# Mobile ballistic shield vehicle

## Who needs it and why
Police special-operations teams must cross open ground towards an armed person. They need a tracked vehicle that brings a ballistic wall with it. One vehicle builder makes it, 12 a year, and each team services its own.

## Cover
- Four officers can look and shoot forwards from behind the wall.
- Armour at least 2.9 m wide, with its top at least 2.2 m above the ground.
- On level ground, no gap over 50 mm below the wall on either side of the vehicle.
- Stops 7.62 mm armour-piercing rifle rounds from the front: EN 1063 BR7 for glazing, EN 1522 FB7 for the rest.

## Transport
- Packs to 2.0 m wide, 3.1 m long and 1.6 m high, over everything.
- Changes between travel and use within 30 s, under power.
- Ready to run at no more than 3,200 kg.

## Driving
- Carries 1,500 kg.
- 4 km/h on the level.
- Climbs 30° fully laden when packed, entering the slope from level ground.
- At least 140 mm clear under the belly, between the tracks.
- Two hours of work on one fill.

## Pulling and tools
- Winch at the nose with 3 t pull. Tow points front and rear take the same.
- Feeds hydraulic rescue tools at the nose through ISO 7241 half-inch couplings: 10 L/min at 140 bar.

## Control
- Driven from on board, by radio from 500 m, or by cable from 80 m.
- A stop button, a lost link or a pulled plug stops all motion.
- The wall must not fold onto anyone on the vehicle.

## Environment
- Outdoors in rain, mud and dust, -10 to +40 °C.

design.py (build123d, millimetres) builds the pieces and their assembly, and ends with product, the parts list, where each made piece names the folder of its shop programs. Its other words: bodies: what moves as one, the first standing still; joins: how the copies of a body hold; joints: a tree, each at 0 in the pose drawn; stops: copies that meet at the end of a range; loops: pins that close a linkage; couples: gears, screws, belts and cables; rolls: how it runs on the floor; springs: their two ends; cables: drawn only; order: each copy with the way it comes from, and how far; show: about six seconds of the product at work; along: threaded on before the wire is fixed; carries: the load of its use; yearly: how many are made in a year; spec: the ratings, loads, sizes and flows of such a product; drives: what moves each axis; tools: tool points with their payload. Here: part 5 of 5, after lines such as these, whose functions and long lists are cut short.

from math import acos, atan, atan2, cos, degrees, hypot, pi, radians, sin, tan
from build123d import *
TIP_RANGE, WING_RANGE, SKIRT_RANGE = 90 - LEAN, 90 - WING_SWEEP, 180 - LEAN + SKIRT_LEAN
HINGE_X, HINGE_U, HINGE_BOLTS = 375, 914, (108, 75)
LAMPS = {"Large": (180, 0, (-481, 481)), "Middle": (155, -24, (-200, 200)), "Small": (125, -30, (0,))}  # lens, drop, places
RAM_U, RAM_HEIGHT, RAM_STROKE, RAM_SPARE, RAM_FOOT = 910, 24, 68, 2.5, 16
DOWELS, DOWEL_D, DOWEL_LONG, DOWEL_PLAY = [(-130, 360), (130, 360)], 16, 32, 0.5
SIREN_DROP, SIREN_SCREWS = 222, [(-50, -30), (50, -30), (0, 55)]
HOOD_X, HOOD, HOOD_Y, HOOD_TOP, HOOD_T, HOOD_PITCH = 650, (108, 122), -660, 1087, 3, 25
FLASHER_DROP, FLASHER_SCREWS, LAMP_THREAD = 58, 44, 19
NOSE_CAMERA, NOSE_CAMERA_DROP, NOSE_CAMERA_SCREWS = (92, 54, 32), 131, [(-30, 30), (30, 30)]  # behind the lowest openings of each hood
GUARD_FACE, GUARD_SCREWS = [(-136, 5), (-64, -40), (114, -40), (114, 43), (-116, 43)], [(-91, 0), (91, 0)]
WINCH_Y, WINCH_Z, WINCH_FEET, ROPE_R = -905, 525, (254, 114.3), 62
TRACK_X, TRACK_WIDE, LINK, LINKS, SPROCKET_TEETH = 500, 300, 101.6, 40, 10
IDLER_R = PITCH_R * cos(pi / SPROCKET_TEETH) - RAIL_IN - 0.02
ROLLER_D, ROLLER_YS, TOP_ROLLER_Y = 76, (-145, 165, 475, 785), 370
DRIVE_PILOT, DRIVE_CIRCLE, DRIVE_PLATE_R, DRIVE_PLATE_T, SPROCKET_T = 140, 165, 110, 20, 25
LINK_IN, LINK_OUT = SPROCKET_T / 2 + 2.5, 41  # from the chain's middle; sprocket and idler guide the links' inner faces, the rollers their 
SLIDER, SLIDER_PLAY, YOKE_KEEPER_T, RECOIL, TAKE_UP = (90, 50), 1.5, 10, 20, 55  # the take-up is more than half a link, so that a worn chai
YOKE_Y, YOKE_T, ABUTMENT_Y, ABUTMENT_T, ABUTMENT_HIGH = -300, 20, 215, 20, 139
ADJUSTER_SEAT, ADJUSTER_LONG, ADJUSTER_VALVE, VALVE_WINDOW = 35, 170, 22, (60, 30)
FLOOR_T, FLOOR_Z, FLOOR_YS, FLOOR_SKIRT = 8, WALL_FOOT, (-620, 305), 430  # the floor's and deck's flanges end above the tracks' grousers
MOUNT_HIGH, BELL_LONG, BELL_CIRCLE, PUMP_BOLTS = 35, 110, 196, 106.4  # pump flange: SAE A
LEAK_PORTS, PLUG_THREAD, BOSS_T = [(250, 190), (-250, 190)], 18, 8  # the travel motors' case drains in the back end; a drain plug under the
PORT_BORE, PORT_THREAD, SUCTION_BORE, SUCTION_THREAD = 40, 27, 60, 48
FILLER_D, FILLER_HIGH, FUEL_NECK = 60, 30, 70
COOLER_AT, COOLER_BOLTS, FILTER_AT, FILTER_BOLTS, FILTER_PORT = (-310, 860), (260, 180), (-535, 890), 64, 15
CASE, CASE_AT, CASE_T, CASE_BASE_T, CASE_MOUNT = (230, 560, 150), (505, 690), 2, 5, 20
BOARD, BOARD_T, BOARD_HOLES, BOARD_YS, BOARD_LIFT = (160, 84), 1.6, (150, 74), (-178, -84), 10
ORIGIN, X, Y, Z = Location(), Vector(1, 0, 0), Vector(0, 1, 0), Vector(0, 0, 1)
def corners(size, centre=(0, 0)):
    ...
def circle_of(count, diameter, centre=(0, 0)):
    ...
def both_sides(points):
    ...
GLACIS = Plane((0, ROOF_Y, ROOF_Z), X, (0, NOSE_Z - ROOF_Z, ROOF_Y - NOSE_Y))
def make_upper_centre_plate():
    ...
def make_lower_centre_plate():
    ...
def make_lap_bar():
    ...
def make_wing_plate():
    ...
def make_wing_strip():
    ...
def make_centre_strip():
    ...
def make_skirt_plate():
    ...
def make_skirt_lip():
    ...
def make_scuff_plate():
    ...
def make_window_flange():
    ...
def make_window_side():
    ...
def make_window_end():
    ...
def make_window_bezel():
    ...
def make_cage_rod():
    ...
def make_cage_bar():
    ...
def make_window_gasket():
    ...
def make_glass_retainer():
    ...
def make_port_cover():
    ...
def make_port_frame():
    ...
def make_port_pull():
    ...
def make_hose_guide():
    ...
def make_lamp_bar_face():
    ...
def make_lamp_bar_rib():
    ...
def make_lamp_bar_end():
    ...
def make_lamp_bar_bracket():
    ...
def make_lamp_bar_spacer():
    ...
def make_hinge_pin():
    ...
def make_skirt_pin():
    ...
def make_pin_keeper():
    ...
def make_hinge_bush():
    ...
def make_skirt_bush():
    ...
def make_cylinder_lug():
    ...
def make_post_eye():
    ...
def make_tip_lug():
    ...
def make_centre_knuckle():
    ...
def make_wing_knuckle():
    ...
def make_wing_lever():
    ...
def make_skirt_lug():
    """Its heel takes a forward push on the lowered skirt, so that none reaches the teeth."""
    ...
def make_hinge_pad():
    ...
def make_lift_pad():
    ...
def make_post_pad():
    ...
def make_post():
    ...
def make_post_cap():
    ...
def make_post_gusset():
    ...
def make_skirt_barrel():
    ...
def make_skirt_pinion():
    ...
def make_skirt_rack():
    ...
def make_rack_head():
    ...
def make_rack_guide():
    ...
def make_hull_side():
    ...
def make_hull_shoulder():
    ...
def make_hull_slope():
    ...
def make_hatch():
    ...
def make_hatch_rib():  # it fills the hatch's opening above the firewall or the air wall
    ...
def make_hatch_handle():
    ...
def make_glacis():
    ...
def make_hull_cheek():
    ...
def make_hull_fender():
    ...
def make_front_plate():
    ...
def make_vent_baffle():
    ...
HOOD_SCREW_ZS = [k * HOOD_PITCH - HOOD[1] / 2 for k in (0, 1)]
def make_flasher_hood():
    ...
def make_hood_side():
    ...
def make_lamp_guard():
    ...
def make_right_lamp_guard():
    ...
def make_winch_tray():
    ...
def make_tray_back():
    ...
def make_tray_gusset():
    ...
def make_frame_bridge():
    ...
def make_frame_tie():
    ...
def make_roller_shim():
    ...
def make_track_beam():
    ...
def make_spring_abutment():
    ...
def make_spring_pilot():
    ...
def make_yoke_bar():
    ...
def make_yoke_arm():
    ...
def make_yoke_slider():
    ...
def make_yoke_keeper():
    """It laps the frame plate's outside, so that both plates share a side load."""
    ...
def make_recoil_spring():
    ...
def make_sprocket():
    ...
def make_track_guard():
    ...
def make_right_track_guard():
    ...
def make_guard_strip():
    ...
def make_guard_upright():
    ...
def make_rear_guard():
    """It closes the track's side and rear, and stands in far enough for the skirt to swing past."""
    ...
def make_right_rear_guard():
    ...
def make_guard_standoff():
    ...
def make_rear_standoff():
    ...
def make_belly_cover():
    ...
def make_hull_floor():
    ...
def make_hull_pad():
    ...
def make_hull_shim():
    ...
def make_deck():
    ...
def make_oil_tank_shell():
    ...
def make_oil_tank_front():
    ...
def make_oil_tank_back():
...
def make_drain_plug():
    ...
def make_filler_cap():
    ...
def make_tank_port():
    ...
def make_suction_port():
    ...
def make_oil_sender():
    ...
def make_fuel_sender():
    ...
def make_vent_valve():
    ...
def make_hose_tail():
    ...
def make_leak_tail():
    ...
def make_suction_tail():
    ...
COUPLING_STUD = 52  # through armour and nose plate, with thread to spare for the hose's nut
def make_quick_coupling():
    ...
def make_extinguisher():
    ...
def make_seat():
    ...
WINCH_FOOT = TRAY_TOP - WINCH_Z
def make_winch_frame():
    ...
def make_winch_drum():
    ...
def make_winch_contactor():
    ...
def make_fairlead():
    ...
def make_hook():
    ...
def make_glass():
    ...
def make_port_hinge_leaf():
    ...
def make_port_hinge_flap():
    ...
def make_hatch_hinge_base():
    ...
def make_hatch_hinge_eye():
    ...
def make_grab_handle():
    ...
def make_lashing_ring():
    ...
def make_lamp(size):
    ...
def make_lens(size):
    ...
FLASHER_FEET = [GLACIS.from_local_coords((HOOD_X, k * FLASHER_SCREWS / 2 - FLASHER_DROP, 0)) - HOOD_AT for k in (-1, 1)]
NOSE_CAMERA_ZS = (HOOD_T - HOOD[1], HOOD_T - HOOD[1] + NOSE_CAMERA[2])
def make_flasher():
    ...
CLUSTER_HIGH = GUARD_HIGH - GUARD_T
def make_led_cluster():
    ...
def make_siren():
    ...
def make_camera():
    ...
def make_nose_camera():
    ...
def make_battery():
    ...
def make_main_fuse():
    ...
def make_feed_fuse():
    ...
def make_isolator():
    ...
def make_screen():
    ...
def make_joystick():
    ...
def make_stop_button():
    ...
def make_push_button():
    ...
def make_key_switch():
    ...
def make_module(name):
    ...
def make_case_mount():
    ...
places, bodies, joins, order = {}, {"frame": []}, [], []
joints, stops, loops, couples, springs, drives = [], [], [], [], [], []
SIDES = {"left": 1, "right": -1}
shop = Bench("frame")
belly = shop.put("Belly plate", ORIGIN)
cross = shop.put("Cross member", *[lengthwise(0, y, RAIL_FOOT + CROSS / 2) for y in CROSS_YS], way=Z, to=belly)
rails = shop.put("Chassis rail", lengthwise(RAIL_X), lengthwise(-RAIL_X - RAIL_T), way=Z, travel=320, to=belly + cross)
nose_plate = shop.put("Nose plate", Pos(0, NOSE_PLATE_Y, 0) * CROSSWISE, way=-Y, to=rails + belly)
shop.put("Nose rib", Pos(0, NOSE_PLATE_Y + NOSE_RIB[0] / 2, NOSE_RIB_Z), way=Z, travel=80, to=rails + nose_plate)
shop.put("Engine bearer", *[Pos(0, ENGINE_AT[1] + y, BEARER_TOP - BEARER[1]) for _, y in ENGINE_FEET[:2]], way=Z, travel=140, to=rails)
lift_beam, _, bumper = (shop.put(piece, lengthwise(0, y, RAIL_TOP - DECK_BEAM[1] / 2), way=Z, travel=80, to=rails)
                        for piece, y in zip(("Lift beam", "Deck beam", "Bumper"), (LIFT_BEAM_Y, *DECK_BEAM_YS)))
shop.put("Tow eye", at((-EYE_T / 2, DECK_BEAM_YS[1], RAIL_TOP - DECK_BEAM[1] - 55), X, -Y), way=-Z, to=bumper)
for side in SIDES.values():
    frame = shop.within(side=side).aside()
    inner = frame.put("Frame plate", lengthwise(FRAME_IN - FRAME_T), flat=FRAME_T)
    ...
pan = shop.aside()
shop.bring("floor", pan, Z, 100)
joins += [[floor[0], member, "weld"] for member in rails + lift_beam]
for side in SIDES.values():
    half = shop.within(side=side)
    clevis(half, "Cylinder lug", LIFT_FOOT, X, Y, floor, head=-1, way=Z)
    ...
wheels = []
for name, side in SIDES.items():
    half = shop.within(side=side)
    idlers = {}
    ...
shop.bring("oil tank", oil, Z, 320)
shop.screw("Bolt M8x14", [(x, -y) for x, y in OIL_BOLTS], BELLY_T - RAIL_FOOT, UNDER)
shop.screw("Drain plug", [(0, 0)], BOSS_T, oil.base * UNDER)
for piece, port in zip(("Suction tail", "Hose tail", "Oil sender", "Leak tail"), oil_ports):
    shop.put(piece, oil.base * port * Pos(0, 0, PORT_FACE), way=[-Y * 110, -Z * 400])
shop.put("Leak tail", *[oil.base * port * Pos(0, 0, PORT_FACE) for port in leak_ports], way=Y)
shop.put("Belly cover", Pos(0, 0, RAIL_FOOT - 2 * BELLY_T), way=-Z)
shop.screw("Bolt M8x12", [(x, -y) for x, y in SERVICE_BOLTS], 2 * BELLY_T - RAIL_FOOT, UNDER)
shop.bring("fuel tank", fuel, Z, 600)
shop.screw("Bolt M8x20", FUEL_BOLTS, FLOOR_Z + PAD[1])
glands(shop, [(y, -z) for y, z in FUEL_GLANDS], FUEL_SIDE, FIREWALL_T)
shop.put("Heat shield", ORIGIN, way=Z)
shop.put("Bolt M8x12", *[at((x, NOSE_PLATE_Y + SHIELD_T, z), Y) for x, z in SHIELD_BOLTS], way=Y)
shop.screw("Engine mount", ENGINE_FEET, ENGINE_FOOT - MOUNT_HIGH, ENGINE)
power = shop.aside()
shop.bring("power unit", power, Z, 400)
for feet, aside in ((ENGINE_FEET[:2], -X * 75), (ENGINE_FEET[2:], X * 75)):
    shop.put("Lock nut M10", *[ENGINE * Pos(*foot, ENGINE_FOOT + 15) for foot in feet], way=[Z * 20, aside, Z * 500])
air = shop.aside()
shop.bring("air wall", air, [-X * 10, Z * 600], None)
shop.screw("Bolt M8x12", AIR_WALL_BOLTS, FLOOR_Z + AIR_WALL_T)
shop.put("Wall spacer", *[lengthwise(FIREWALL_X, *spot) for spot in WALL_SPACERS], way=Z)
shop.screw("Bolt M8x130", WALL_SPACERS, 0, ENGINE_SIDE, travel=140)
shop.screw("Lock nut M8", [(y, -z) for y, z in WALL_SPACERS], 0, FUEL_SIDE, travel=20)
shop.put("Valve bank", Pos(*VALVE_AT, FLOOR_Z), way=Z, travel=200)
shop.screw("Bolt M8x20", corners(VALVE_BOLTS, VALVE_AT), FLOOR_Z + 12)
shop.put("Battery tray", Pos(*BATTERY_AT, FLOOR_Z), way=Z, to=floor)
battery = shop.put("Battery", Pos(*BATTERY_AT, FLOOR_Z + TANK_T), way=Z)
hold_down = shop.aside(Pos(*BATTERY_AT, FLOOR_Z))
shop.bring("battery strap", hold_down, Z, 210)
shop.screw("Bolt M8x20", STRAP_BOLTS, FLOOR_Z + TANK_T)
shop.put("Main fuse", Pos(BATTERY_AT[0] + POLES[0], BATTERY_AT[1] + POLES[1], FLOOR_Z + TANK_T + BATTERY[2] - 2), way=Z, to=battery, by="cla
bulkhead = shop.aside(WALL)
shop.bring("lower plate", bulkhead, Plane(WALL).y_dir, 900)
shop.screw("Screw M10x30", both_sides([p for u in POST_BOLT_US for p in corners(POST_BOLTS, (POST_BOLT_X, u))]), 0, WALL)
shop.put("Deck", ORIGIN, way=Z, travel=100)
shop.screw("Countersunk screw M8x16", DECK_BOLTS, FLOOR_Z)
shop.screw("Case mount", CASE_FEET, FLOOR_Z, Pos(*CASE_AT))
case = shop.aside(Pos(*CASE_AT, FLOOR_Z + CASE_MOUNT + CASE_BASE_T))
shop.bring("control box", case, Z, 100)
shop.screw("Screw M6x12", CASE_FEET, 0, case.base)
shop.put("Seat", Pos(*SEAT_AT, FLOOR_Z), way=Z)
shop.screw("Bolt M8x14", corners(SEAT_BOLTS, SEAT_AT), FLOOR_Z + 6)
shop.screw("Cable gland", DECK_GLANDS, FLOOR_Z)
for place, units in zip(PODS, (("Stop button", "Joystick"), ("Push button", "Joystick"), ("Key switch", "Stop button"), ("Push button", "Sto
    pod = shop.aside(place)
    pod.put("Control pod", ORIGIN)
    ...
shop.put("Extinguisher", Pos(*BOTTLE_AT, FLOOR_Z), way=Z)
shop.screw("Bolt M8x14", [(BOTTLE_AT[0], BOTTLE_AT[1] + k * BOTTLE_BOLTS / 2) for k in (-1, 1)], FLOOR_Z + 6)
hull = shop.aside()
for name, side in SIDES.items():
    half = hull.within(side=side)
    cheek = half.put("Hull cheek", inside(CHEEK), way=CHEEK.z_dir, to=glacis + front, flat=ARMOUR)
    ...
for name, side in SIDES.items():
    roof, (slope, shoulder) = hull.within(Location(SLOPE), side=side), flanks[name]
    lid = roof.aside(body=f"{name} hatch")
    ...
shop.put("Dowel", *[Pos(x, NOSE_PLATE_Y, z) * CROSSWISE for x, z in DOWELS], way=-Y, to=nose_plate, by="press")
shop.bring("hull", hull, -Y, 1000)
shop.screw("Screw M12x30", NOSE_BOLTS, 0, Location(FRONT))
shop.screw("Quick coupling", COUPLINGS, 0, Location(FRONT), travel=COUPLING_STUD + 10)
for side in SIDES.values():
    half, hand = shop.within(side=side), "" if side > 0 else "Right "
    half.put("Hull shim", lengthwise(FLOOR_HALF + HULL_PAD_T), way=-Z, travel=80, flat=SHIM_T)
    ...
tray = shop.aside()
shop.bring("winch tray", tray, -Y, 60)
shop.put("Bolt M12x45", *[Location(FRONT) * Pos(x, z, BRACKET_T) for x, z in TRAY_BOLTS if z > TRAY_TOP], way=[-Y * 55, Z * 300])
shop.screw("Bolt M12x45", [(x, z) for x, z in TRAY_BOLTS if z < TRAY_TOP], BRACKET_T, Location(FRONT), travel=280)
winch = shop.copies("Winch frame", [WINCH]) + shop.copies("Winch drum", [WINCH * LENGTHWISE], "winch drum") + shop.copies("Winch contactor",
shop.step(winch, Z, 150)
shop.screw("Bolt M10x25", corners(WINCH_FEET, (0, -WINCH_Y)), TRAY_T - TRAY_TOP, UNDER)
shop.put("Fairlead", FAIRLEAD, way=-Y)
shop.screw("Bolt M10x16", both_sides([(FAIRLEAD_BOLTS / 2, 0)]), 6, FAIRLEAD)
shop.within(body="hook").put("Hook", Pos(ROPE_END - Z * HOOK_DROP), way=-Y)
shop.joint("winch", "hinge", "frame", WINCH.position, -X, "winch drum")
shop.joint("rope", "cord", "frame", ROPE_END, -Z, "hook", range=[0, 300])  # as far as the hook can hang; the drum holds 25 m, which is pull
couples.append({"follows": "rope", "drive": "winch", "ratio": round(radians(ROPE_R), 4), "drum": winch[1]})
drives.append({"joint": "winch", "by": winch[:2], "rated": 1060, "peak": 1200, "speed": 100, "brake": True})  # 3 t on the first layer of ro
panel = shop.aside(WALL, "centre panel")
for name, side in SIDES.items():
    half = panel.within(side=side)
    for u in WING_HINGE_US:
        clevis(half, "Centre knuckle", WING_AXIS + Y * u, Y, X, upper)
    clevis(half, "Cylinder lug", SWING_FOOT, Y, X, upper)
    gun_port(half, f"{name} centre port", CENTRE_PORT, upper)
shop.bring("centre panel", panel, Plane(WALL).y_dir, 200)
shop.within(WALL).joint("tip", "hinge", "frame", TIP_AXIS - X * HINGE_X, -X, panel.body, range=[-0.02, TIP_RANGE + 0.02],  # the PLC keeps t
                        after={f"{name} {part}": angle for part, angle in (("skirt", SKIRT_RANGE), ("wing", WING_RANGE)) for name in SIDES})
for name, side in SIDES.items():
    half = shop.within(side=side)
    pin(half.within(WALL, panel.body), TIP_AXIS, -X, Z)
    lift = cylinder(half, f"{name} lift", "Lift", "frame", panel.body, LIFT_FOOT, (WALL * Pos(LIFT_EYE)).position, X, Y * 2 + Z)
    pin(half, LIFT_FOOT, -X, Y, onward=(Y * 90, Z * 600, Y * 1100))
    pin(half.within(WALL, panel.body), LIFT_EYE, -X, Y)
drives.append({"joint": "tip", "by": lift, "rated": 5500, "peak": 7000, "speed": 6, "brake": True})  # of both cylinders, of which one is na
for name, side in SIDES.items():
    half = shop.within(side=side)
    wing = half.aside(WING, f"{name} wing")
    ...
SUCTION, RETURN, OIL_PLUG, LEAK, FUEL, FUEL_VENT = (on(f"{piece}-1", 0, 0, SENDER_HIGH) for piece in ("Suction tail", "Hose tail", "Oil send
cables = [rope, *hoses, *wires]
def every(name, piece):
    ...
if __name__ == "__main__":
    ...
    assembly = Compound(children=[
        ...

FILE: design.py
        *every("Track beam", make_track_beam()),  # Track beam
        *every("Spring abutment", make_spring_abutment()),  # Spring abutment
        *every("Spring pilot", make_spring_pilot()),  # Spring pilot
        *every("Frame tie", make_frame_tie()),  # Frame tie
        *every("Frame bridge", make_frame_bridge()),  # Frame bridge
        *every("Guard standoff", make_guard_standoff()),  # Guard standoff
        *every("Rear standoff", make_rear_standoff()),  # Rear standoff
        *every("Hull floor", make_hull_floor()),  # Hull floor
        *every("Hull pad", make_hull_pad()),  # Hull pad
        *every("Firewall", make_firewall()),  # Firewall
        *every("Intake baffle", make_intake_baffle()),  # Intake baffle
        *every("Cylinder lug", make_cylinder_lug()),  # Cylinder lug
        *every("Pin keeper", make_pin_keeper()),  # Pin keeper
        *every("Post", make_post()),  # Post
        *every("Post cap", make_post_cap()),  # Post cap
        *every("Post eye", make_post_eye()),  # Post eye
        *every("Post pad", make_post_pad()),  # Post pad
        *every("Post gusset", make_post_gusset()),  # Post gusset
        *every("Hinge bush", make_hinge_bush()),  # Hinge bush
        *every("Roller shell", make_roller_shell()),  # Roller shell
        *every("Roller axle", make_roller_axle()),  # Roller axle
        *every("Roller shim", make_roller_shim()),  # Roller shim
        *every("Thick washer", make_thick_washer()),  # Thick washer
        *every("Bolt M12x30", make_bolt(12, 30)),  # Bolt M12x30
        *every("Yoke bar", make_yoke_bar()),  # Yoke bar
        *every("Yoke arm", make_yoke_arm()),  # Yoke arm
        *every("Yoke slider", make_yoke_slider()),  # Yoke slider
        *every("Yoke keeper", make_yoke_keeper()),  # Yoke keeper
        *every("Adjuster piston", make_adjuster_piston()),  # Adjuster piston
        *every("Adjuster barrel", make_adjuster_barrel()),  # Adjuster barrel
        *every("Tension rod", make_tension_rod()),  # Tension rod
        *every("Nut M20", make_nut(20)),  # Nut M20
        *every("Idler wheel", make_idler_wheel()),  # Idler wheel
        *every("Idler axle", make_idler_axle()),  # Idler axle
        *every("Bolt M12x50", make_bolt(12, 50)),  # Bolt M12x50
        *every("Recoil spring", make_recoil_spring()),  # Recoil spring
        *every("Lock nut M20", make_lock_nut(20)),  # Lock nut M20
        *every("Drive motor", make_drive_motor()),  # Drive motor
        *every("Drive hub", make_drive_hub()),  # Drive hub
        *every("Sprocket", make_sprocket()),  # Sprocket
        *every("Screw M10x40", make_screw(10, 40)),  # Screw M10x40
        *every("Screw M10x35", make_screw(10, 35)),  # Screw M10x35
        *every("Track", make_track()),  # Track
        *every("Oil tank shell", make_oil_tank_shell()),  # Oil tank shell
        *every("Oil tank baffle", make_oil_tank_baffle()),  # Oil tank baffle
        *every("Oil tank front", make_oil_tank_front()),  # Oil tank front
        *every("Oil tank back", make_oil_tank_back()),  # Oil tank back
        *every("Oil tank pad", make_oil_tank_pad()),  # Oil tank pad
        *every("Oil tank lid", make_oil_tank_lid()),  # Oil tank lid
        *every("Filler neck", make_filler_neck()),  # Filler neck
        *every("Suction port", make_suction_port()),  # Suction port
        *every("Tank port", make_tank_port()),  # Tank port
        *every("Drain boss", make_drain_boss()),  # Drain boss
        *every("Filler cap", make_filler_cap()),  # Filler cap
        *every("Bolt M8x14", make_bolt(8, 14)),  # Bolt M8x14
        *every("Drain plug", make_drain_plug()),  # Drain plug
        *every("Suction tail", make_suction_tail()),  # Suction tail
        *every("Hose tail", make_hose_tail()),  # Hose tail
        *every("Oil sender", make_oil_sender()),  # Oil sender
        *every("Leak tail", make_leak_tail()),  # Leak tail
        *every("Belly cover", make_belly_cover()),  # Belly cover
        *every("Bolt M8x12", make_bolt(8, 12)),  # Bolt M8x12
        *every("Fuel tank shell", make_fuel_tank_shell()),  # Fuel tank shell
        *every("Fuel tank end", make_fuel_tank_end()),  # Fuel tank end
        *every("Fuel tank pad", make_fuel_tank_pad()),  # Fuel tank pad
        *every("Fuel tank lid", make_fuel_tank_lid()),  # Fuel tank lid
        *every("Fuel neck", make_fuel_neck()),  # Fuel neck
        *every("Fuel tank side", make_fuel_tank_side()),  # Fuel tank side
        *every("Fuel cap", make_filler_cap()),  # Fuel cap
        *every("Fuel sender", make_fuel_sender()),  # Fuel sender
        *every("Vent valve", make_vent_valve()),  # Vent valve
        *every("Bolt M8x20", make_bolt(8, 20)),  # Bolt M8x20
        *every("Cable gland", make_cable_gland()),  # Cable gland
        *every("Gland nut", make_gland_nut()),  # Gland nut
        *every("Heat shield", make_heat_shield()),  # Heat shield
        *every("Engine mount", make_engine_mount()),  # Engine mount
        *every("Engine", make_engine()),  # Engine
        *every("Coupling", make_coupling()),  # Coupling
        *every("Bell housing", make_bell_housing()),  # Bell housing
        *every("Bolt M10x30", make_bolt(10, 30)),  # Bolt M10x30
        *every("Pump", make_pump()),  # Pump
        *every("Screw M10x30", make_screw(10, 30)),  # Screw M10x30
        *every("Fan seal", make_fan_seal()),  # Fan seal
        *every("Silencer", make_silencer()),  # Silencer
        *every("Lock nut M10", make_lock_nut(10)),  # Lock nut M10
        *every("Air wall", make_air_wall()),  # Air wall
        *every("Oil cooler", make_oil_cooler()),  # Oil cooler
        *every("Return filter", make_return_filter()),  # Return filter
        *every("Gland plate", make_gland_plate()),  # Gland plate
        *every("Gland frame", make_gland_frame()),  # Gland frame
        *every("Screw M6x16", make_screw(6, 16)),  # Screw M6x16
        *every("Wall spacer", make_wall_spacer()),  # Wall spacer
        *every("Bolt M8x130", make_bolt(8, 130)),  # Bolt M8x130
        *every("Lock nut M8", make_lock_nut(8)),  # Lock nut M8
        *every("Valve bank", make_valve_bank()),  # Valve bank
        *every("Battery tray", make_battery_tray()),  # Battery tray
        *every("Battery", make_battery()),  # Battery
        *every("Battery strap", make_battery_strap()),  # Battery strap
        *every("Battery pad", make_battery_pad()),  # Battery pad
        *every("Main fuse", make_main_fuse()),  # Main fuse
        *every("Lower centre plate", make_lower_centre_plate()),  # Lower centre plate
        *every("Hose guide", make_hose_guide()),  # Hose guide
        *every("Lap bar", make_lap_bar()),  # Lap bar
        *every("Window flange", make_window_flange()),  # Window flange
        *every("Window side", make_window_side()),  # Window side
        *every("Window end", make_window_end()),  # Window end
        *every("Window bezel", make_window_bezel()),  # Window bezel
        *every("Cage rod", make_cage_rod()),  # Cage rod
        *every("Cage bar", make_cage_bar()),  # Cage bar
        *every("Window gasket", make_window_gasket()),  # Window gasket
        *every("Glass", make_glass()),  # Glass
        *every("Glass retainer", make_glass_retainer()),  # Glass retainer
        *every("Bolt M10x35", make_bolt(10, 35)),  # Bolt M10x35
        *every("Console", make_console()),  # Console
        *every("Touch panel", make_screen()),  # Touch panel
        *every("Screw M4x10", make_screw(4, 10)),  # Screw M4x10
        *every("Camera screen", make_screen()),  # Camera screen
        *every("Screw M6x20", make_screw(6, 20)),  # Screw M6x20
        *every("Isolator", make_isolator()),  # Isolator
        *every("Feed fuse", make_feed_fuse()),  # Feed fuse
        *every("Deck", make_deck()),  # Deck
        *every("Countersunk screw M8x16", make_countersunk_screw(8, 16)),  # Countersunk screw M8x16
        *every("Case mount", make_case_mount()),  # Case mount
        *every("Case base", make_case_base()),  # Case base
        *every("Case gland wall", make_case_gland_wall()),  # Case gland wall
        *every("Case wall", make_case_wall()),  # Case wall
        *every("Case rim", make_case_rim()),  # Case rim
        *every("Remote socket", make_remote_socket()),  # Remote socket
        *every("PLC", make_module("PLC")),  # PLC
        *every("Screw M4x8", make_screw(4, 8)),  # Screw M4x8
        *every("Converter", make_module("Converter")),  # Converter
        *every("Fuse box", make_module("Fuse box")),  # Fuse box
        *every("Safety relay", make_module("Safety relay")),  # Safety relay
        *every("Radio receiver", make_module("Radio receiver")),  # Radio receiver
        *every("Network switch", make_module("Network switch")),  # Network switch
        *every("Board spacer", make_board_spacer()),  # Board spacer
        *every("Valve board", make_valve_board()),  # Valve board
        *every("Screw M3x6", make_screw(3, 6)),  # Screw M3x6
        *every("Case gasket", make_case_gasket()),  # Case gasket
        *every("Case lid", make_case_lid()),  # Case lid
        *every("Screw M5x12", make_screw(5, 12)),  # Screw M5x12
        *every("Screw M6x12", make_screw(6, 12)),  # Screw M6x12
        *every("Seat", make_seat()),  # Seat
        *every("Control pod", make_control_pod()),  # Control pod
        *every("Stop button", make_stop_button()),  # Stop button
        *every("Joystick", make_joystick()),  # Joystick
        *every("Push button", make_push_button()),  # Push button
        *every("Key switch", make_key_switch()),  # Key switch
        *every("Extinguisher", make_extinguisher()),  # Extinguisher
        *every("Glacis", make_glacis()),  # Glacis
        *every("Front plate", make_front_plate()),  # Front plate
        *every("Hull cheek", make_hull_cheek()),  # Hull cheek
        *every("Hull fender", make_hull_fender()),  # Hull fender
        *every("Hull slope", make_hull_slope()),  # Hull slope
        *every("Hull shoulder", make_hull_shoulder()),  # Hull shoulder
        *every("Hull side", make_hull_side()),  # Hull side
        *every("Vent baffle", make_vent_baffle()),  # Vent baffle
        *every("Lashing ring", make_lashing_ring()),  # Lashing ring
        *every("Cell front", make_cell_front()),  # Cell front
        *every("Hatch", make_hatch()),  # Hatch
        *every("Hatch handle", make_hatch_handle()),  # Hatch handle
        *every("Hatch lock", make_hatch_lock()),  # Hatch lock
        *every("Lock cam", make_lock_cam()),  # Lock cam
        *every("Hatch hinge base", make_hatch_hinge_base()),  # Hatch hinge base
        *every("Hatch hinge eye", make_hatch_hinge_eye()),  # Hatch hinge eye
        *every("Hatch rib", make_hatch_rib()),  # Hatch rib
        *every("Flasher", make_flasher()),  # Flasher
        *every("Screw M6x30", make_screw(6, 30)),  # Screw M6x30
        *every("Flasher hood", make_flasher_hood()),  # Flasher hood
        *every("Hood side", make_hood_side()),  # Hood side
        *every("Nose camera", make_nose_camera()),  # Nose camera
        *every("Screw M4x12", make_screw(4, 12)),  # Screw M4x12
        *every("LED cluster", make_led_cluster()),  # LED cluster
        *every("Lamp guard", make_lamp_guard()),  # Lamp guard
        *every("Right lamp guard", make_right_lamp_guard()),  # Right lamp guard
        *every("Siren", make_siren()),  # Siren
        *every("Grommet", make_grommet()),  # Grommet
        *every("Dowel", make_dowel()),  # Dowel
        *every("Screw M12x30", make_screw(12, 30)),  # Screw M12x30
        *every("Quick coupling", make_quick_coupling()),  # Quick coupling
        *every("Hull shim", make_hull_shim()),  # Hull shim
        *every("Track guard", make_track_guard()),  # Track guard
        *every("Guard upright", make_guard_upright()),  # Guard upright
        *every("Guard strip", make_guard_strip()),  # Guard strip
        *every("Countersunk screw M10x25", make_countersunk_screw(10, 25)),  # Countersunk screw M10x25
        *every("Rear guard", make_rear_guard()),  # Rear guard
        *every("Bolt M10x16", make_bolt(10, 16)),  # Bolt M10x16
        *every("Right track guard", make_right_track_guard()),  # Right track guard
        *every("Right rear guard", make_right_rear_guard()),  # Right rear guard
        *every("Tray back", make_tray_back()),  # Tray back
        *every("Winch tray", make_winch_tray()),  # Winch tray
        *every("Tray gusset", make_tray_gusset()),  # Tray gusset

        *every("Bolt M12x45", make_bolt(12, 45)),  # Bolt M12x45
        *every("Winch frame", make_winch_frame()),  # Winch frame
        *every("Winch drum", make_winch_drum()),  # Winch drum
        *every("Winch contactor", make_winch_contactor()),  # Winch contactor
        *every("Bolt M10x25", make_bolt(10, 25)),  # Bolt M10x25
        *every("Fairlead", make_fairlead()),  # Fairlead
        *every("Hook", make_hook()),  # Hook
        *every("Upper centre plate", make_upper_centre_plate()),  # Upper centre plate
        *every("Centre strip", make_centre_strip()),  # Centre strip
        *every("Lamp bar bracket", make_lamp_bar_bracket()),  # Lamp bar bracket
        *every("Grab handle", make_grab_handle()),  # Grab handle
        *every("Centre knuckle", make_centre_knuckle()),  # Centre knuckle
        *every("Port frame", make_port_frame()),  # Port frame
        *every("Port cover", make_port_cover()),  # Port cover
        *every("Port pull", make_port_pull()),  # Port pull
        *every("Port hinge leaf", make_port_hinge_leaf()),  # Port hinge leaf
        *every("Port hinge flap", make_port_hinge_flap()),  # Port hinge flap
        *every("Hinge pad", make_hinge_pad()),  # Hinge pad
        *every("Tip lug", make_tip_lug()),  # Tip lug
        *every("Screw M16x30", make_screw(16, 30)),  # Screw M16x30
        *every("Lift pad", make_lift_pad()),  # Lift pad
        *every("Camera", make_camera()),  # Camera
        *every("Lamp bar face", make_lamp_bar_face()),  # Lamp bar face
        *every("Lamp bar rib", make_lamp_bar_rib()),  # Lamp bar rib
        *every("Lamp bar end", make_lamp_bar_end()),  # Lamp bar end
        *every("Antenna", make_antenna()),  # Antenna
        *every("Large lamp", make_lamp("Large")),  # Large lamp
        *every("Large lens", make_lens("Large")),  # Large lens
        *every("Middle lamp", make_lamp("Middle")),  # Middle lamp
        *every("Middle lens", make_lens("Middle")),  # Middle lens
        *every("Small lamp", make_lamp("Small")),  # Small lamp
        *every("Small lens", make_lens("Small")),  # Small lens
        *every("Lamp bar spacer", make_lamp_bar_spacer()),  # Lamp bar spacer
        *every("Bolt M8x110", make_bolt(8, 110)),  # Bolt M8x110
        *every("Hinge pin", make_hinge_pin()),  # Hinge pin
        *every("Lift barrel", make_lift_barrel()),  # Lift barrel
        *every("Lift rod", make_lift_rod()),  # Lift rod
        *every("Wing plate", make_wing_plate()),  # Wing plate
        *every("Wing strip", make_wing_strip()),  # Wing strip
        *every("Wing knuckle", make_wing_knuckle()),  # Wing knuckle
        *every("Wing lever", make_wing_lever()),  # Wing lever
        *every("Skirt lug", make_skirt_lug()),  # Skirt lug
        *every("Rack guide", make_rack_guide()),  # Rack guide
        *every("Skirt rack", make_skirt_rack()),  # Skirt rack
        *every("Rack head", make_rack_head()),  # Rack head
        *every("Ram barrel", make_ram_barrel()),  # Ram barrel
        *every("Ram rod", make_ram_rod()),  # Ram rod
        *every("Skirt plate", make_skirt_plate()),  # Skirt plate
        *every("Skirt lip", make_skirt_lip()),  # Skirt lip
        *every("Scuff plate", make_scuff_plate()),  # Scuff plate
        *every("Skirt barrel", make_skirt_barrel()),  # Skirt barrel
        *every("Skirt pinion", make_skirt_pinion()),  # Skirt pinion
        *every("Skirt bush", make_skirt_bush()),  # Skirt bush
        *every("Skirt pin", make_skirt_pin()),  # Skirt pin
        *every("Lock nut M16", make_lock_nut(16)),  # Lock nut M16
        *every("Swing barrel", make_swing_barrel()),  # Swing barrel
        *every("Swing rod", make_swing_rod()),  # Swing rod
    ])

GREEN, BLACK = "#46553a paint", "#1c1d1c paint"


def made(material, finish, *names):
    return {name: {"folder": name.lower().replace(" ", "_"), "material": material, "finish": finish} for name in names}


def bought(description, finish, grams, material="mild steel S235", threads=()):
    return {"bought": description, "finish": finish, "material": material, "grams": grams, **({"threads": list(threads)} if threads else {})}


def thread(d, start, end, male=False, pitch=None):
    return {"male": male, "d": d, "pitch": pitch or {3: 0.5, 4: 0.7, 6: 1, 8: 1.25, 10: 1.5, 12: 1.75}[d], "from": list(start), "to": list(end)}


def tapped(d, points, z0, z1):
    return [thread(d, (x, y, z0), (x, y, z1)) for x, y in points]


def axle_threads(half):
    return [thread(12, (0, 0, k * half), (0, 0, k * (half - 26))) for k in (1, -1)]


def neck_thread(high):
    return [thread(FILLER_D, (0, 0, high), (0, 0, high - 18), True, 2)]


STANDARDS = {"Bolt": ("ISO4017", "zinc steel"), "Screw": ("ISO4762", "blackened steel"), "Countersunk screw": ("ISO10642", GREEN), "Lock nut": ("ISO7040", "zinc steel"), "Nut": ("ISO4032", "zinc steel")}
TRAVEL_DRIVE = "hydraulic travel motor 18/11 cc with automatic shift, planetary gearbox 48:1, spring brake and counterbalance valve"
ROLLER, IDLER = f"sealed track roller {ROLLER_D}, double flange", f"sealed track idler {2 * IDLER_R:.0f}"
ADJUSTER, HATCH_LOCK_UNIT = f"grease track adjuster 40 x {TAKE_UP} with spring seat", "keyed cam lock with flange, quarter turn, with a detent at each end"
LIFT, SWING, RAM = (f"hydraulic cylinder {size} load-holding valve and end switches"
                    for size in ("63/36 x 426 with adjustable eye,", "50/28 x 163 with adjustable eye,", f"32/18 x {RAM_STROKE} with foot, 180 bar shock valve,"))
WINCH_UNIT = "winch gear motor 12 V, 3 t pull, with brake, drum and 8 mm rope"
PORT_PLUG = [thread(PORT_THREAD, (0, 0, 0), (0, 0, -14), True, 2)]
CAP_THREAD = [thread(FILLER_D, (0, 0, -14), (0, 0, 0), pitch=2)]
PORT_HINGE, HATCH_HINGE = "weld-on torque hinge 116 x 72 with stop, 2 Nm", "weld-on barrel hinge 16 x 80"

product = {
    "name": "Tracked ballistic shield robot",
    "yearly": 12,
    "pieces": {
        **made("wear steel 450 HB", GREEN, "Upper centre plate", "Lower centre plate", "Wing plate", "Wing strip", "Centre strip", "Skirt plate", "Port cover", "Port frame",
               "Hull side", "Hull shoulder", "Hull slope", "Hatch", "Glacis", "Hull cheek", "Hull fender", "Front plate", "Vent baffle", "Track guard", "Right track guard",
               "Guard strip", "Guard upright", "Scuff plate", "Lap bar", "Window flange", "Window side", "Window end", "Window bezel", "Glass retainer"),
        **made("wear steel 450 HB", BLACK, "Sprocket"),
        **made("structural steel S355", GREEN, "Cylinder lug", "Post eye", "Tip lug",
               "Centre knuckle", "Wing knuckle", "Wing lever", "Skirt lug", "Hinge pad", "Lift pad", "Post pad", "Post", "Post cap", "Post gusset", "Skirt barrel",
               "Rack head", "Rack guide", "Tray gusset", "Frame plate", "Drive plate", "Track beam", "Spring abutment", "Yoke bar", "Yoke arm", "Yoke slider",
               "Guard standoff", "Chassis rail", "Cross member", "Lift beam", "Deck beam", "Tow eye", "Nose plate", "Nose rib", "Engine bearer", "Winch tray", "Tray back", "Hull pad", "Belly plate", "Hull floor", "Deck",
               "Bumper", "Belly cover", "Frame bridge", "Frame tie", "Spring pilot", "Yoke keeper", "Rear standoff", "Rear guard", "Right rear guard", "Pin keeper"),
        **made("mild steel S235", GREEN, "Skirt lip", "Cage rod", "Cage bar", "Port pull", "Hose guide", "Hatch handle", "Lamp bar face", "Lamp bar rib", "Lamp bar bracket",
               "Lamp bar spacer", "Flasher hood", "Hood side", "Lamp guard", "Right lamp guard", "Console", "Control pod", "Lamp bar end", "Hatch rib", "Cell front",
               "Gland frame", "Case base", "Case gland wall", "Case wall", "Case rim", "Case lid"),
        **made("mild steel S235", BLACK, "Oil tank shell", "Oil tank front", "Oil tank back", "Oil tank baffle", "Oil tank lid", "Oil tank pad", "Fuel tank shell",
               "Fuel tank side", "Fuel tank end", "Fuel tank lid", "Fuel tank pad", "Firewall", "Air wall", "Wall spacer", "Battery tray", "Battery strap"),
        **made("mild steel S235", "zinc steel", "Roller shim", "Hull shim"),
        **made("alloy steel 42CrMo4", "zinc steel", "Hinge pin", "Skirt pin"),
        **made("alloy steel 42CrMo4", GREEN, "Skirt rack", "Skirt pinion"),
        **made("phosphor bronze", "phosphor bronze", "Hinge bush", "Skirt bush"),
        **made("spring steel", BLACK, "Recoil spring"),
        **made("rubber EPDM", "black rubber", "Window gasket", "Gland plate"),
        **made("foam", "black rubber", "Case gasket", "Fan seal"),
        "Yoke bar": {**made("structural steel S355", GREEN, "Yoke bar")["Yoke bar"], "threads": [thread(20, (0, 0, 0), (0, 0, YOKE_T), pitch=2.5)]},
        **made("FR4", "green plastic", "Valve board"),
        **made("wear steel 450 HB", GREEN, "Intake baffle"),
        **made("galvanised steel DX51D", "zinc steel", "Heat shield"),
        **made("foam", "black rubber", "Battery pad"),
        **{name: {"bought": f"{STANDARDS[kind][0]} {size}", "finish": STANDARDS[kind][1]} for name in places for kind, _, size in [name.rpartition(" ")] if kind in STANDARDS},
        "Tension rod": {"bought": f"ROD M20x{TENSION_ROD}"},
        "Dowel": {"bought": f"ISO2338 {DOWEL_D}x{DOWEL_LONG}"},
        "Thick washer": bought("hardened washer DIN 6340 M12", "blackened steel", 32, "steel C45"),
        "Cable gland": {"bought": "GLAND M16"},
        "Gland nut": bought("gland lock nut M16x1.5", "black plastic", 2, "PA6", [thread(16, (0, 0, 0), (0, 0, 5), pitch=1.5)]),
        "Grommet": bought("rubber grommet 28 x 36", "black rubber", 14, "rubber EPDM"),
        "Board spacer": bought("hexagon spacer M3 x 10, male and female", "brass", 2, "brass C360", [thread(3, (0, 0, 0), (0, 0, -5), True), thread(3, (0, 0, BOARD_LIFT), (0, 0, BOARD_LIFT - 7))]),
        "Hatch lock": bought(HATCH_LOCK_UNIT, "chrome", 70, "zinc"), "Lock cam": bought(HATCH_LOCK_UNIT, "chrome", 65, "stainless steel 304"),
        "Track": bought(f"steel track chain {LINKS * LINK:.0f} mm long, pitch {LINK}, {2 * LINK_IN:.0f} between the links, with {LINKS} triple-grouser shoes {TRACK_WIDE} wide", "#3a3a38 paint", 139500, "steel C45"),
        "Roller shell": bought(ROLLER, BLACK, 3300, "steel C45"), "Roller axle": bought(ROLLER, BLACK, 1150, "steel C45", axle_threads(ROLLER_END)),
        "Idler wheel": bought(IDLER, BLACK, 16000, "cast steel"), "Idler axle": bought(IDLER, BLACK, 1650, "steel C45", axle_threads(IDLER_END)),
        "Adjuster piston": bought(ADJUSTER, "chrome", 1270, "steel C45", [thread(20, (0, 0, 0), (0, 0, 2 - YOKE_T), True, 2.5)]),
        "Adjuster barrel": bought(ADJUSTER, BLACK, 5000, "steel C45", [thread(20, (0, 0, ADJUSTER_LONG), (0, 0, ADJUSTER_LONG - 30), pitch=2.5)]),
        "Drive motor": bought(TRAVEL_DRIVE, BLACK, 17000, "ductile iron", tapped(10, circle_of(8, DRIVE_CIRCLE), 0, 18)),
        "Drive hub": bought(TRAVEL_DRIVE, BLACK, 11000, "ductile iron", tapped(10, circle_of(8, DRIVE_CIRCLE), HUB_FACE, HUB_FACE - 18)),
        "Lift barrel": bought(LIFT, BLACK, 13000), "Lift rod": bought(LIFT, "chrome", 6800, "steel C45"),
        "Swing barrel": bought(SWING, BLACK, 4500), "Swing rod": bought(SWING, "chrome", 2000, "steel C45"),
        "Ram barrel": bought(RAM, BLACK, 2400, threads=tapped(12, corners(HINGE_BOLTS), 0, RAM_FOOT)),
        "Ram rod": bought(RAM, "chrome", 420, "steel C45", [thread(12, (0, RAM_SHOULDER, RAM_HEIGHT), (0, RAM_SHOULDER - 17, RAM_HEIGHT), True)]),
        "Engine": bought("V-twin petrol engine 997 cc 37 hp with 12 V starter and 50 A alternator", "#77797b paint", 57000, "aluminium A380",
                         [thread(10, (0, y, z), (-25, y, z)) for y, z in circle_of(4, BELL_CIRCLE)] + [thread(8, (x, EXHAUST[1], z), (x, EXHAUST[1] + 16, z)) for x, z in EXHAUST_BOLTS]),
        "Engine mount": bought("vibration mount 58 x 35 with two M10 studs", "black rubber", 260,
                               threads=[thread(10, (0, 0, 0), (0, 0, -17), True), thread(10, (0, 0, MOUNT_HIGH), (0, 0, MOUNT_HIGH + 29), True)]),
        "Silencer": bought("engine silencer 130 x 300 with tail pipe", "stainless steel", 5500, "stainless steel 304"),
        "Coupling": bought("flexible jaw coupling 28/38, keyed", "zinc steel", 1500),
        "Bell housing": bought("bell housing, engine to SAE A", "aluminium", 2000, "aluminium A356", tapped(10, both_sides([(PUMP_BOLTS / 2, 0)]), BELL_LONG, BELL_LONG - 18)),
        "Pump": bought("twin variable piston pump 11 + 11 cc, 250 bar, with 68 Nm torque limiter and gear pump 4 cc, SAE A", BLACK, 14000, "cast iron"),
        "Valve bank": bought("proportional valve bank, 8 sections, 24 V 0.8 A coils, with relief valves", "#23426e paint", 26000, "cast iron"),
        "Oil cooler": bought("oil cooler with fan 12 V 120 W", "aluminium", 5500, "aluminium 3003-H14", tapped(8, corners(COOLER_BOLTS), 0, 18)),
        "Return filter": bought("spin-on return filter 100 L/min", "white paint", 1500, "aluminium A356", tapped(8, both_sides([(FILTER_BOLTS / 2, 0)]), 0, 18)),
        "Filler neck": bought("weld-on filler neck M60x2", BLACK, 200, threads=neck_thread(FILLER_HIGH)),
        "Fuel neck": bought(f"weld-on filler neck M60x2, {FUEL_NECK} long", BLACK, 420, threads=neck_thread(FUEL_NECK)),
        "Filler cap": bought("tank cap M60x2 with 0.1 bar breather and roll-over valve", "#c0281e plastic", 80, "PA6", CAP_THREAD),
        "Fuel cap": bought("sealed fuel cap M60x2", "#c0281e plastic", 80, "PA6", CAP_THREAD),
        "Vent valve": bought("roll-over vent valve with flame trap, M27x2", "brass", 200, "brass C360", PORT_PLUG),
        "Drain boss": bought("weld-on boss M18x1.5", BLACK, 63, threads=[thread(PLUG_THREAD, (0, 0, BOSS_T), (0, 0, 0), pitch=1.5)]),
        "Drain plug": bought("magnetic drain plug M18x1.5 with seal", "zinc steel", 26, threads=[thread(PLUG_THREAD, (0, 0, 0), (0, 0, -BOSS_T), True, 1.5)]),
        "Tank port": bought("weld-in tank port M27x2", BLACK, 130, threads=[thread(PORT_THREAD, (0, 0, PORT_FACE), (0, 0, -16), pitch=2)]),
        "Suction port": bought("weld-in tank port M48x2", BLACK, 200, threads=[thread(SUCTION_THREAD, (0, 0, PORT_FACE), (0, 0, -16), pitch=2)]),
        "Suction tail": bought("hose tail M48x2", "zinc steel", 340, threads=[thread(SUCTION_THREAD, (0, 0, 0), (0, 0, -14), True, 2)]),
        "Hose tail": bought("hose tail M27x2", "zinc steel", 150, threads=PORT_PLUG),
        "Leak tail": bought("hose tail M27x2, bore 10", "zinc steel", 230, threads=PORT_PLUG),
        "Oil sender": bought("oil level and temperature sender 24 V, M27x2", "brass", 200, "brass C360", PORT_PLUG),
        "Fuel sender": bought("fuel pick-up with level sender 24 V, M27x2", "brass", 300, "brass C360", PORT_PLUG),
        "Quick coupling": bought("hydraulic quick coupling ISO 7241 1/2 inch, bulkhead M20x1.5", "zinc steel", 400, threads=[thread(20, (0, 0, 0), (0, 0, -COUPLING_STUD), True, 1.5)]),
        "Extinguisher": bought("automatic fire extinguisher 4 kg with foot bracket and detection tube", "#c0281e paint", 7500),
        "Seat": bought("low reclined driver's seat with seat switch 24 V", "#202020 plastic", 12000),
        "Winch frame": bought(WINCH_UNIT, "#77756e paint", 17000, "aluminium A380", tapped(10, corners(WINCH_FEET), WINCH_FOOT, WINCH_FOOT + 24)),
        "Winch drum": bought(WINCH_UNIT, "zinc steel", 9000),
        "Winch contactor": bought(WINCH_UNIT, "#202024 plastic", 1800, "ABS"),
        "Fairlead": bought("four-roller fairlead", "#c9c8ae paint", 4800),
        "Hook": bought("forged eye hook 3 t", "zinc steel", 700, "alloy steel 42CrMo4"),
        "Glass": bought("laminated ballistic glass BR7, 82 thick, with rubber edge", "#6f8f9c plastic", 10500, "glass"),
        "Port hinge leaf": bought(PORT_HINGE, GREEN, 180), "Port hinge flap": bought(PORT_HINGE, GREEN, 130),
        "Hatch hinge base": bought(HATCH_HINGE, GREEN, 100), "Hatch hinge eye": bought(HATCH_HINGE, GREEN, 40),
        "Grab handle": bought("weld-on grab handle 200", GREEN, 540),
        "Lashing ring": bought("weld-on lashing ring 1.5 t", GREEN, 160),
        **{f"{size} {part}": bought(f"round LED lamp {lens}, 12 V {watts} W", finish, grams * lens, material) for (size, (lens, _, _)), watts in zip(LAMPS.items(), (30, 20, 10))
           for part, finish, grams, material in (("lamp", "chrome", 4, "aluminium A380"), ("lens", "clear", 1, "PC"))},
        "Flasher": bought("LED flasher, red and blue, 12 V 10 W, on wedge base", "#d5d8dc plastic", 500, "PC",
                          [thread(6, foot, foot + GLACIS.z_dir * LAMP_THREAD) for foot in FLASHER_FEET] + [thread(4, (0, HOOD_T, z), (0, HOOD_T + 11, z)) for z in HOOD_SCREW_ZS]),
        "LED cluster": bought("LED work lamp 12 V 30 W, 200 x 62", "#f2f2ea plastic", 550, "aluminium A380", tapped(4, GUARD_SCREWS, CLUSTER_HIGH, CLUSTER_HIGH - 11)),
        "Siren": bought("public-address siren speaker 12 V 100 W", "#26262a paint", 3000, "aluminium A380", tapped(6, SIREN_SCREWS, 0, LAMP_THREAD)),
        "Camera": bought("night-vision IP camera, PoE 5 W", BLACK, 350, "aluminium A380"),
        "Nose camera": bought("wide-angle night-vision IP camera, PoE 4 W, sealed", BLACK, 260, "aluminium A380", tapped(4, NOSE_CAMERA_SCREWS, NOSE_CAMERA_ZS[0], NOSE_CAMERA_ZS[0] + 11)),
        "Battery": bought("gel battery 12 V 60 Ah, case L2", "#2a2a2c plastic", 19000, "PP"),
        "Main fuse": bought("battery terminal clamp with fuse 12 V 300 A", "#c0281e plastic", 120, "PA6"),
        "Feed fuse": bought("stud clamp with fuse 12 V 60 A", "#c0281e plastic", 45, "PA6"),
        "Isolator": bought("battery isolator switch 12 V 300 A", "#c0281e plastic", 250, "PA6"),
        "Touch panel": bought("7 inch touch panel 24 V 8 W", "black plastic", 700, "ABS"),
        "Camera screen": bought("7 inch camera screen, PoE 8 W", "black plastic", 600, "ABS"),
        "Joystick": bought("Hall joystick 24 V", "black plastic", 250, "PA6"),
        "Stop button": bought("emergency stop button, two contacts 24 V", "#c0281e plastic", 120, "PA6"),
        "Push button": bought("shrouded push button 24 V", "yellow plastic", 90, "PA6"),
        "Key switch": bought("key selector switch 12 V 20 A, four positions, with six auxiliary contacts 24 V", "black plastic", 140, "PA6"),
        "PLC": bought("PLC 24 V, 24 inputs, 22 outputs, RS-232/485", "light grey plastic", 600, "ABS"),
        "Converter": bought("DC converter 12 V to 24 V 10 A", "aluminium", 300, "aluminium A380"),
        "Fuse box": bought("fuse and relay box 12 V 60 A, 8 relays, RS-485", "black plastic", 250, "PA6"),
        "Safety relay": bought("safety relay 24 V 8 A, two channels", "yellow plastic", 180, "PA6"),
        "Radio receiver": bought("radio receiver 24 V 800 m with stop contacts, GPS and Wi-Fi", "dark grey plastic", 250, "ABS"),
        "Antenna": bought("radio, GPS and Wi-Fi antenna, bulkhead M16x1.5", "black plastic", 60, "PA6", [thread(16, (0, 0, 0), (0, 0, -10), True, 1.5)]),
        "Remote socket": bought("sealed hybrid socket M12, Y-coded, network and four contacts, bulkhead M16x1.5", "zinc steel", 30, "brass C360", [thread(16, (0, 0, 0), (0, 0, -8), True, 1.5)]),
        "Network switch": bought("PoE network switch 24 V, 8 ports", "#23426e plastic", 220, "ABS"),
        "Case mount": bought("vibration mount 25 x 20, M6 stud and thread", "black rubber", 30,
                             threads=[thread(6, (0, 0, 0), (0, 0, -8), True), thread(6, (0, 0, CASE_MOUNT), (0, 0, CASE_MOUNT - 9))]),
    },
    "bodies": bodies, "joins": joins, "joints": joints, "stops": stops, "loops": loops, "couples": couples, "springs": springs, "drives": drives,
    "rolls": {"along": [0, -1, 0], "wheels": wheels},
    "tools": [{"on": "Deck-1", "at": [0, 1000, FLOOR_Z], "payload_kg": 1500}],
    "carries": [{"on": ["Deck-1"], "newtons": 14700}],
    "cables": cables,
    "order": order,
    "show": [
        {"move": {"roll": 700}, "seconds": 1},
        {"move": {f"{name} skirt": SKIRT_RANGE for name in SIDES}, "seconds": 0.8},
        {"move": {f"{name} wing": WING_RANGE for name in SIDES}, "seconds": 1},
        {"move": {"tip": TIP_RANGE}, "seconds": 1.2},
        {"move": {"roll": 0}, "seconds": 1},
        {"move": {"tip": 0}, "seconds": 1.2},
        {"move": {f"{name} wing": 0 for name in SIDES}, "seconds": 1},
        {"move": {**{f"{name} skirt": 0 for name in SIDES}, "winch": 250}, "seconds": 0.8},
    ],
    "spec": {"size": [3245, 2368, None], "grams": 2850000, "volts": 12,
             "flows": [{"of": "oil", "bar": 0.1, "in": [*(RETURN + Y * 5)], "out": [*(SUCTION + Y * 5)], "bore": 19}]},  # through the tank; the rest is hoses
}
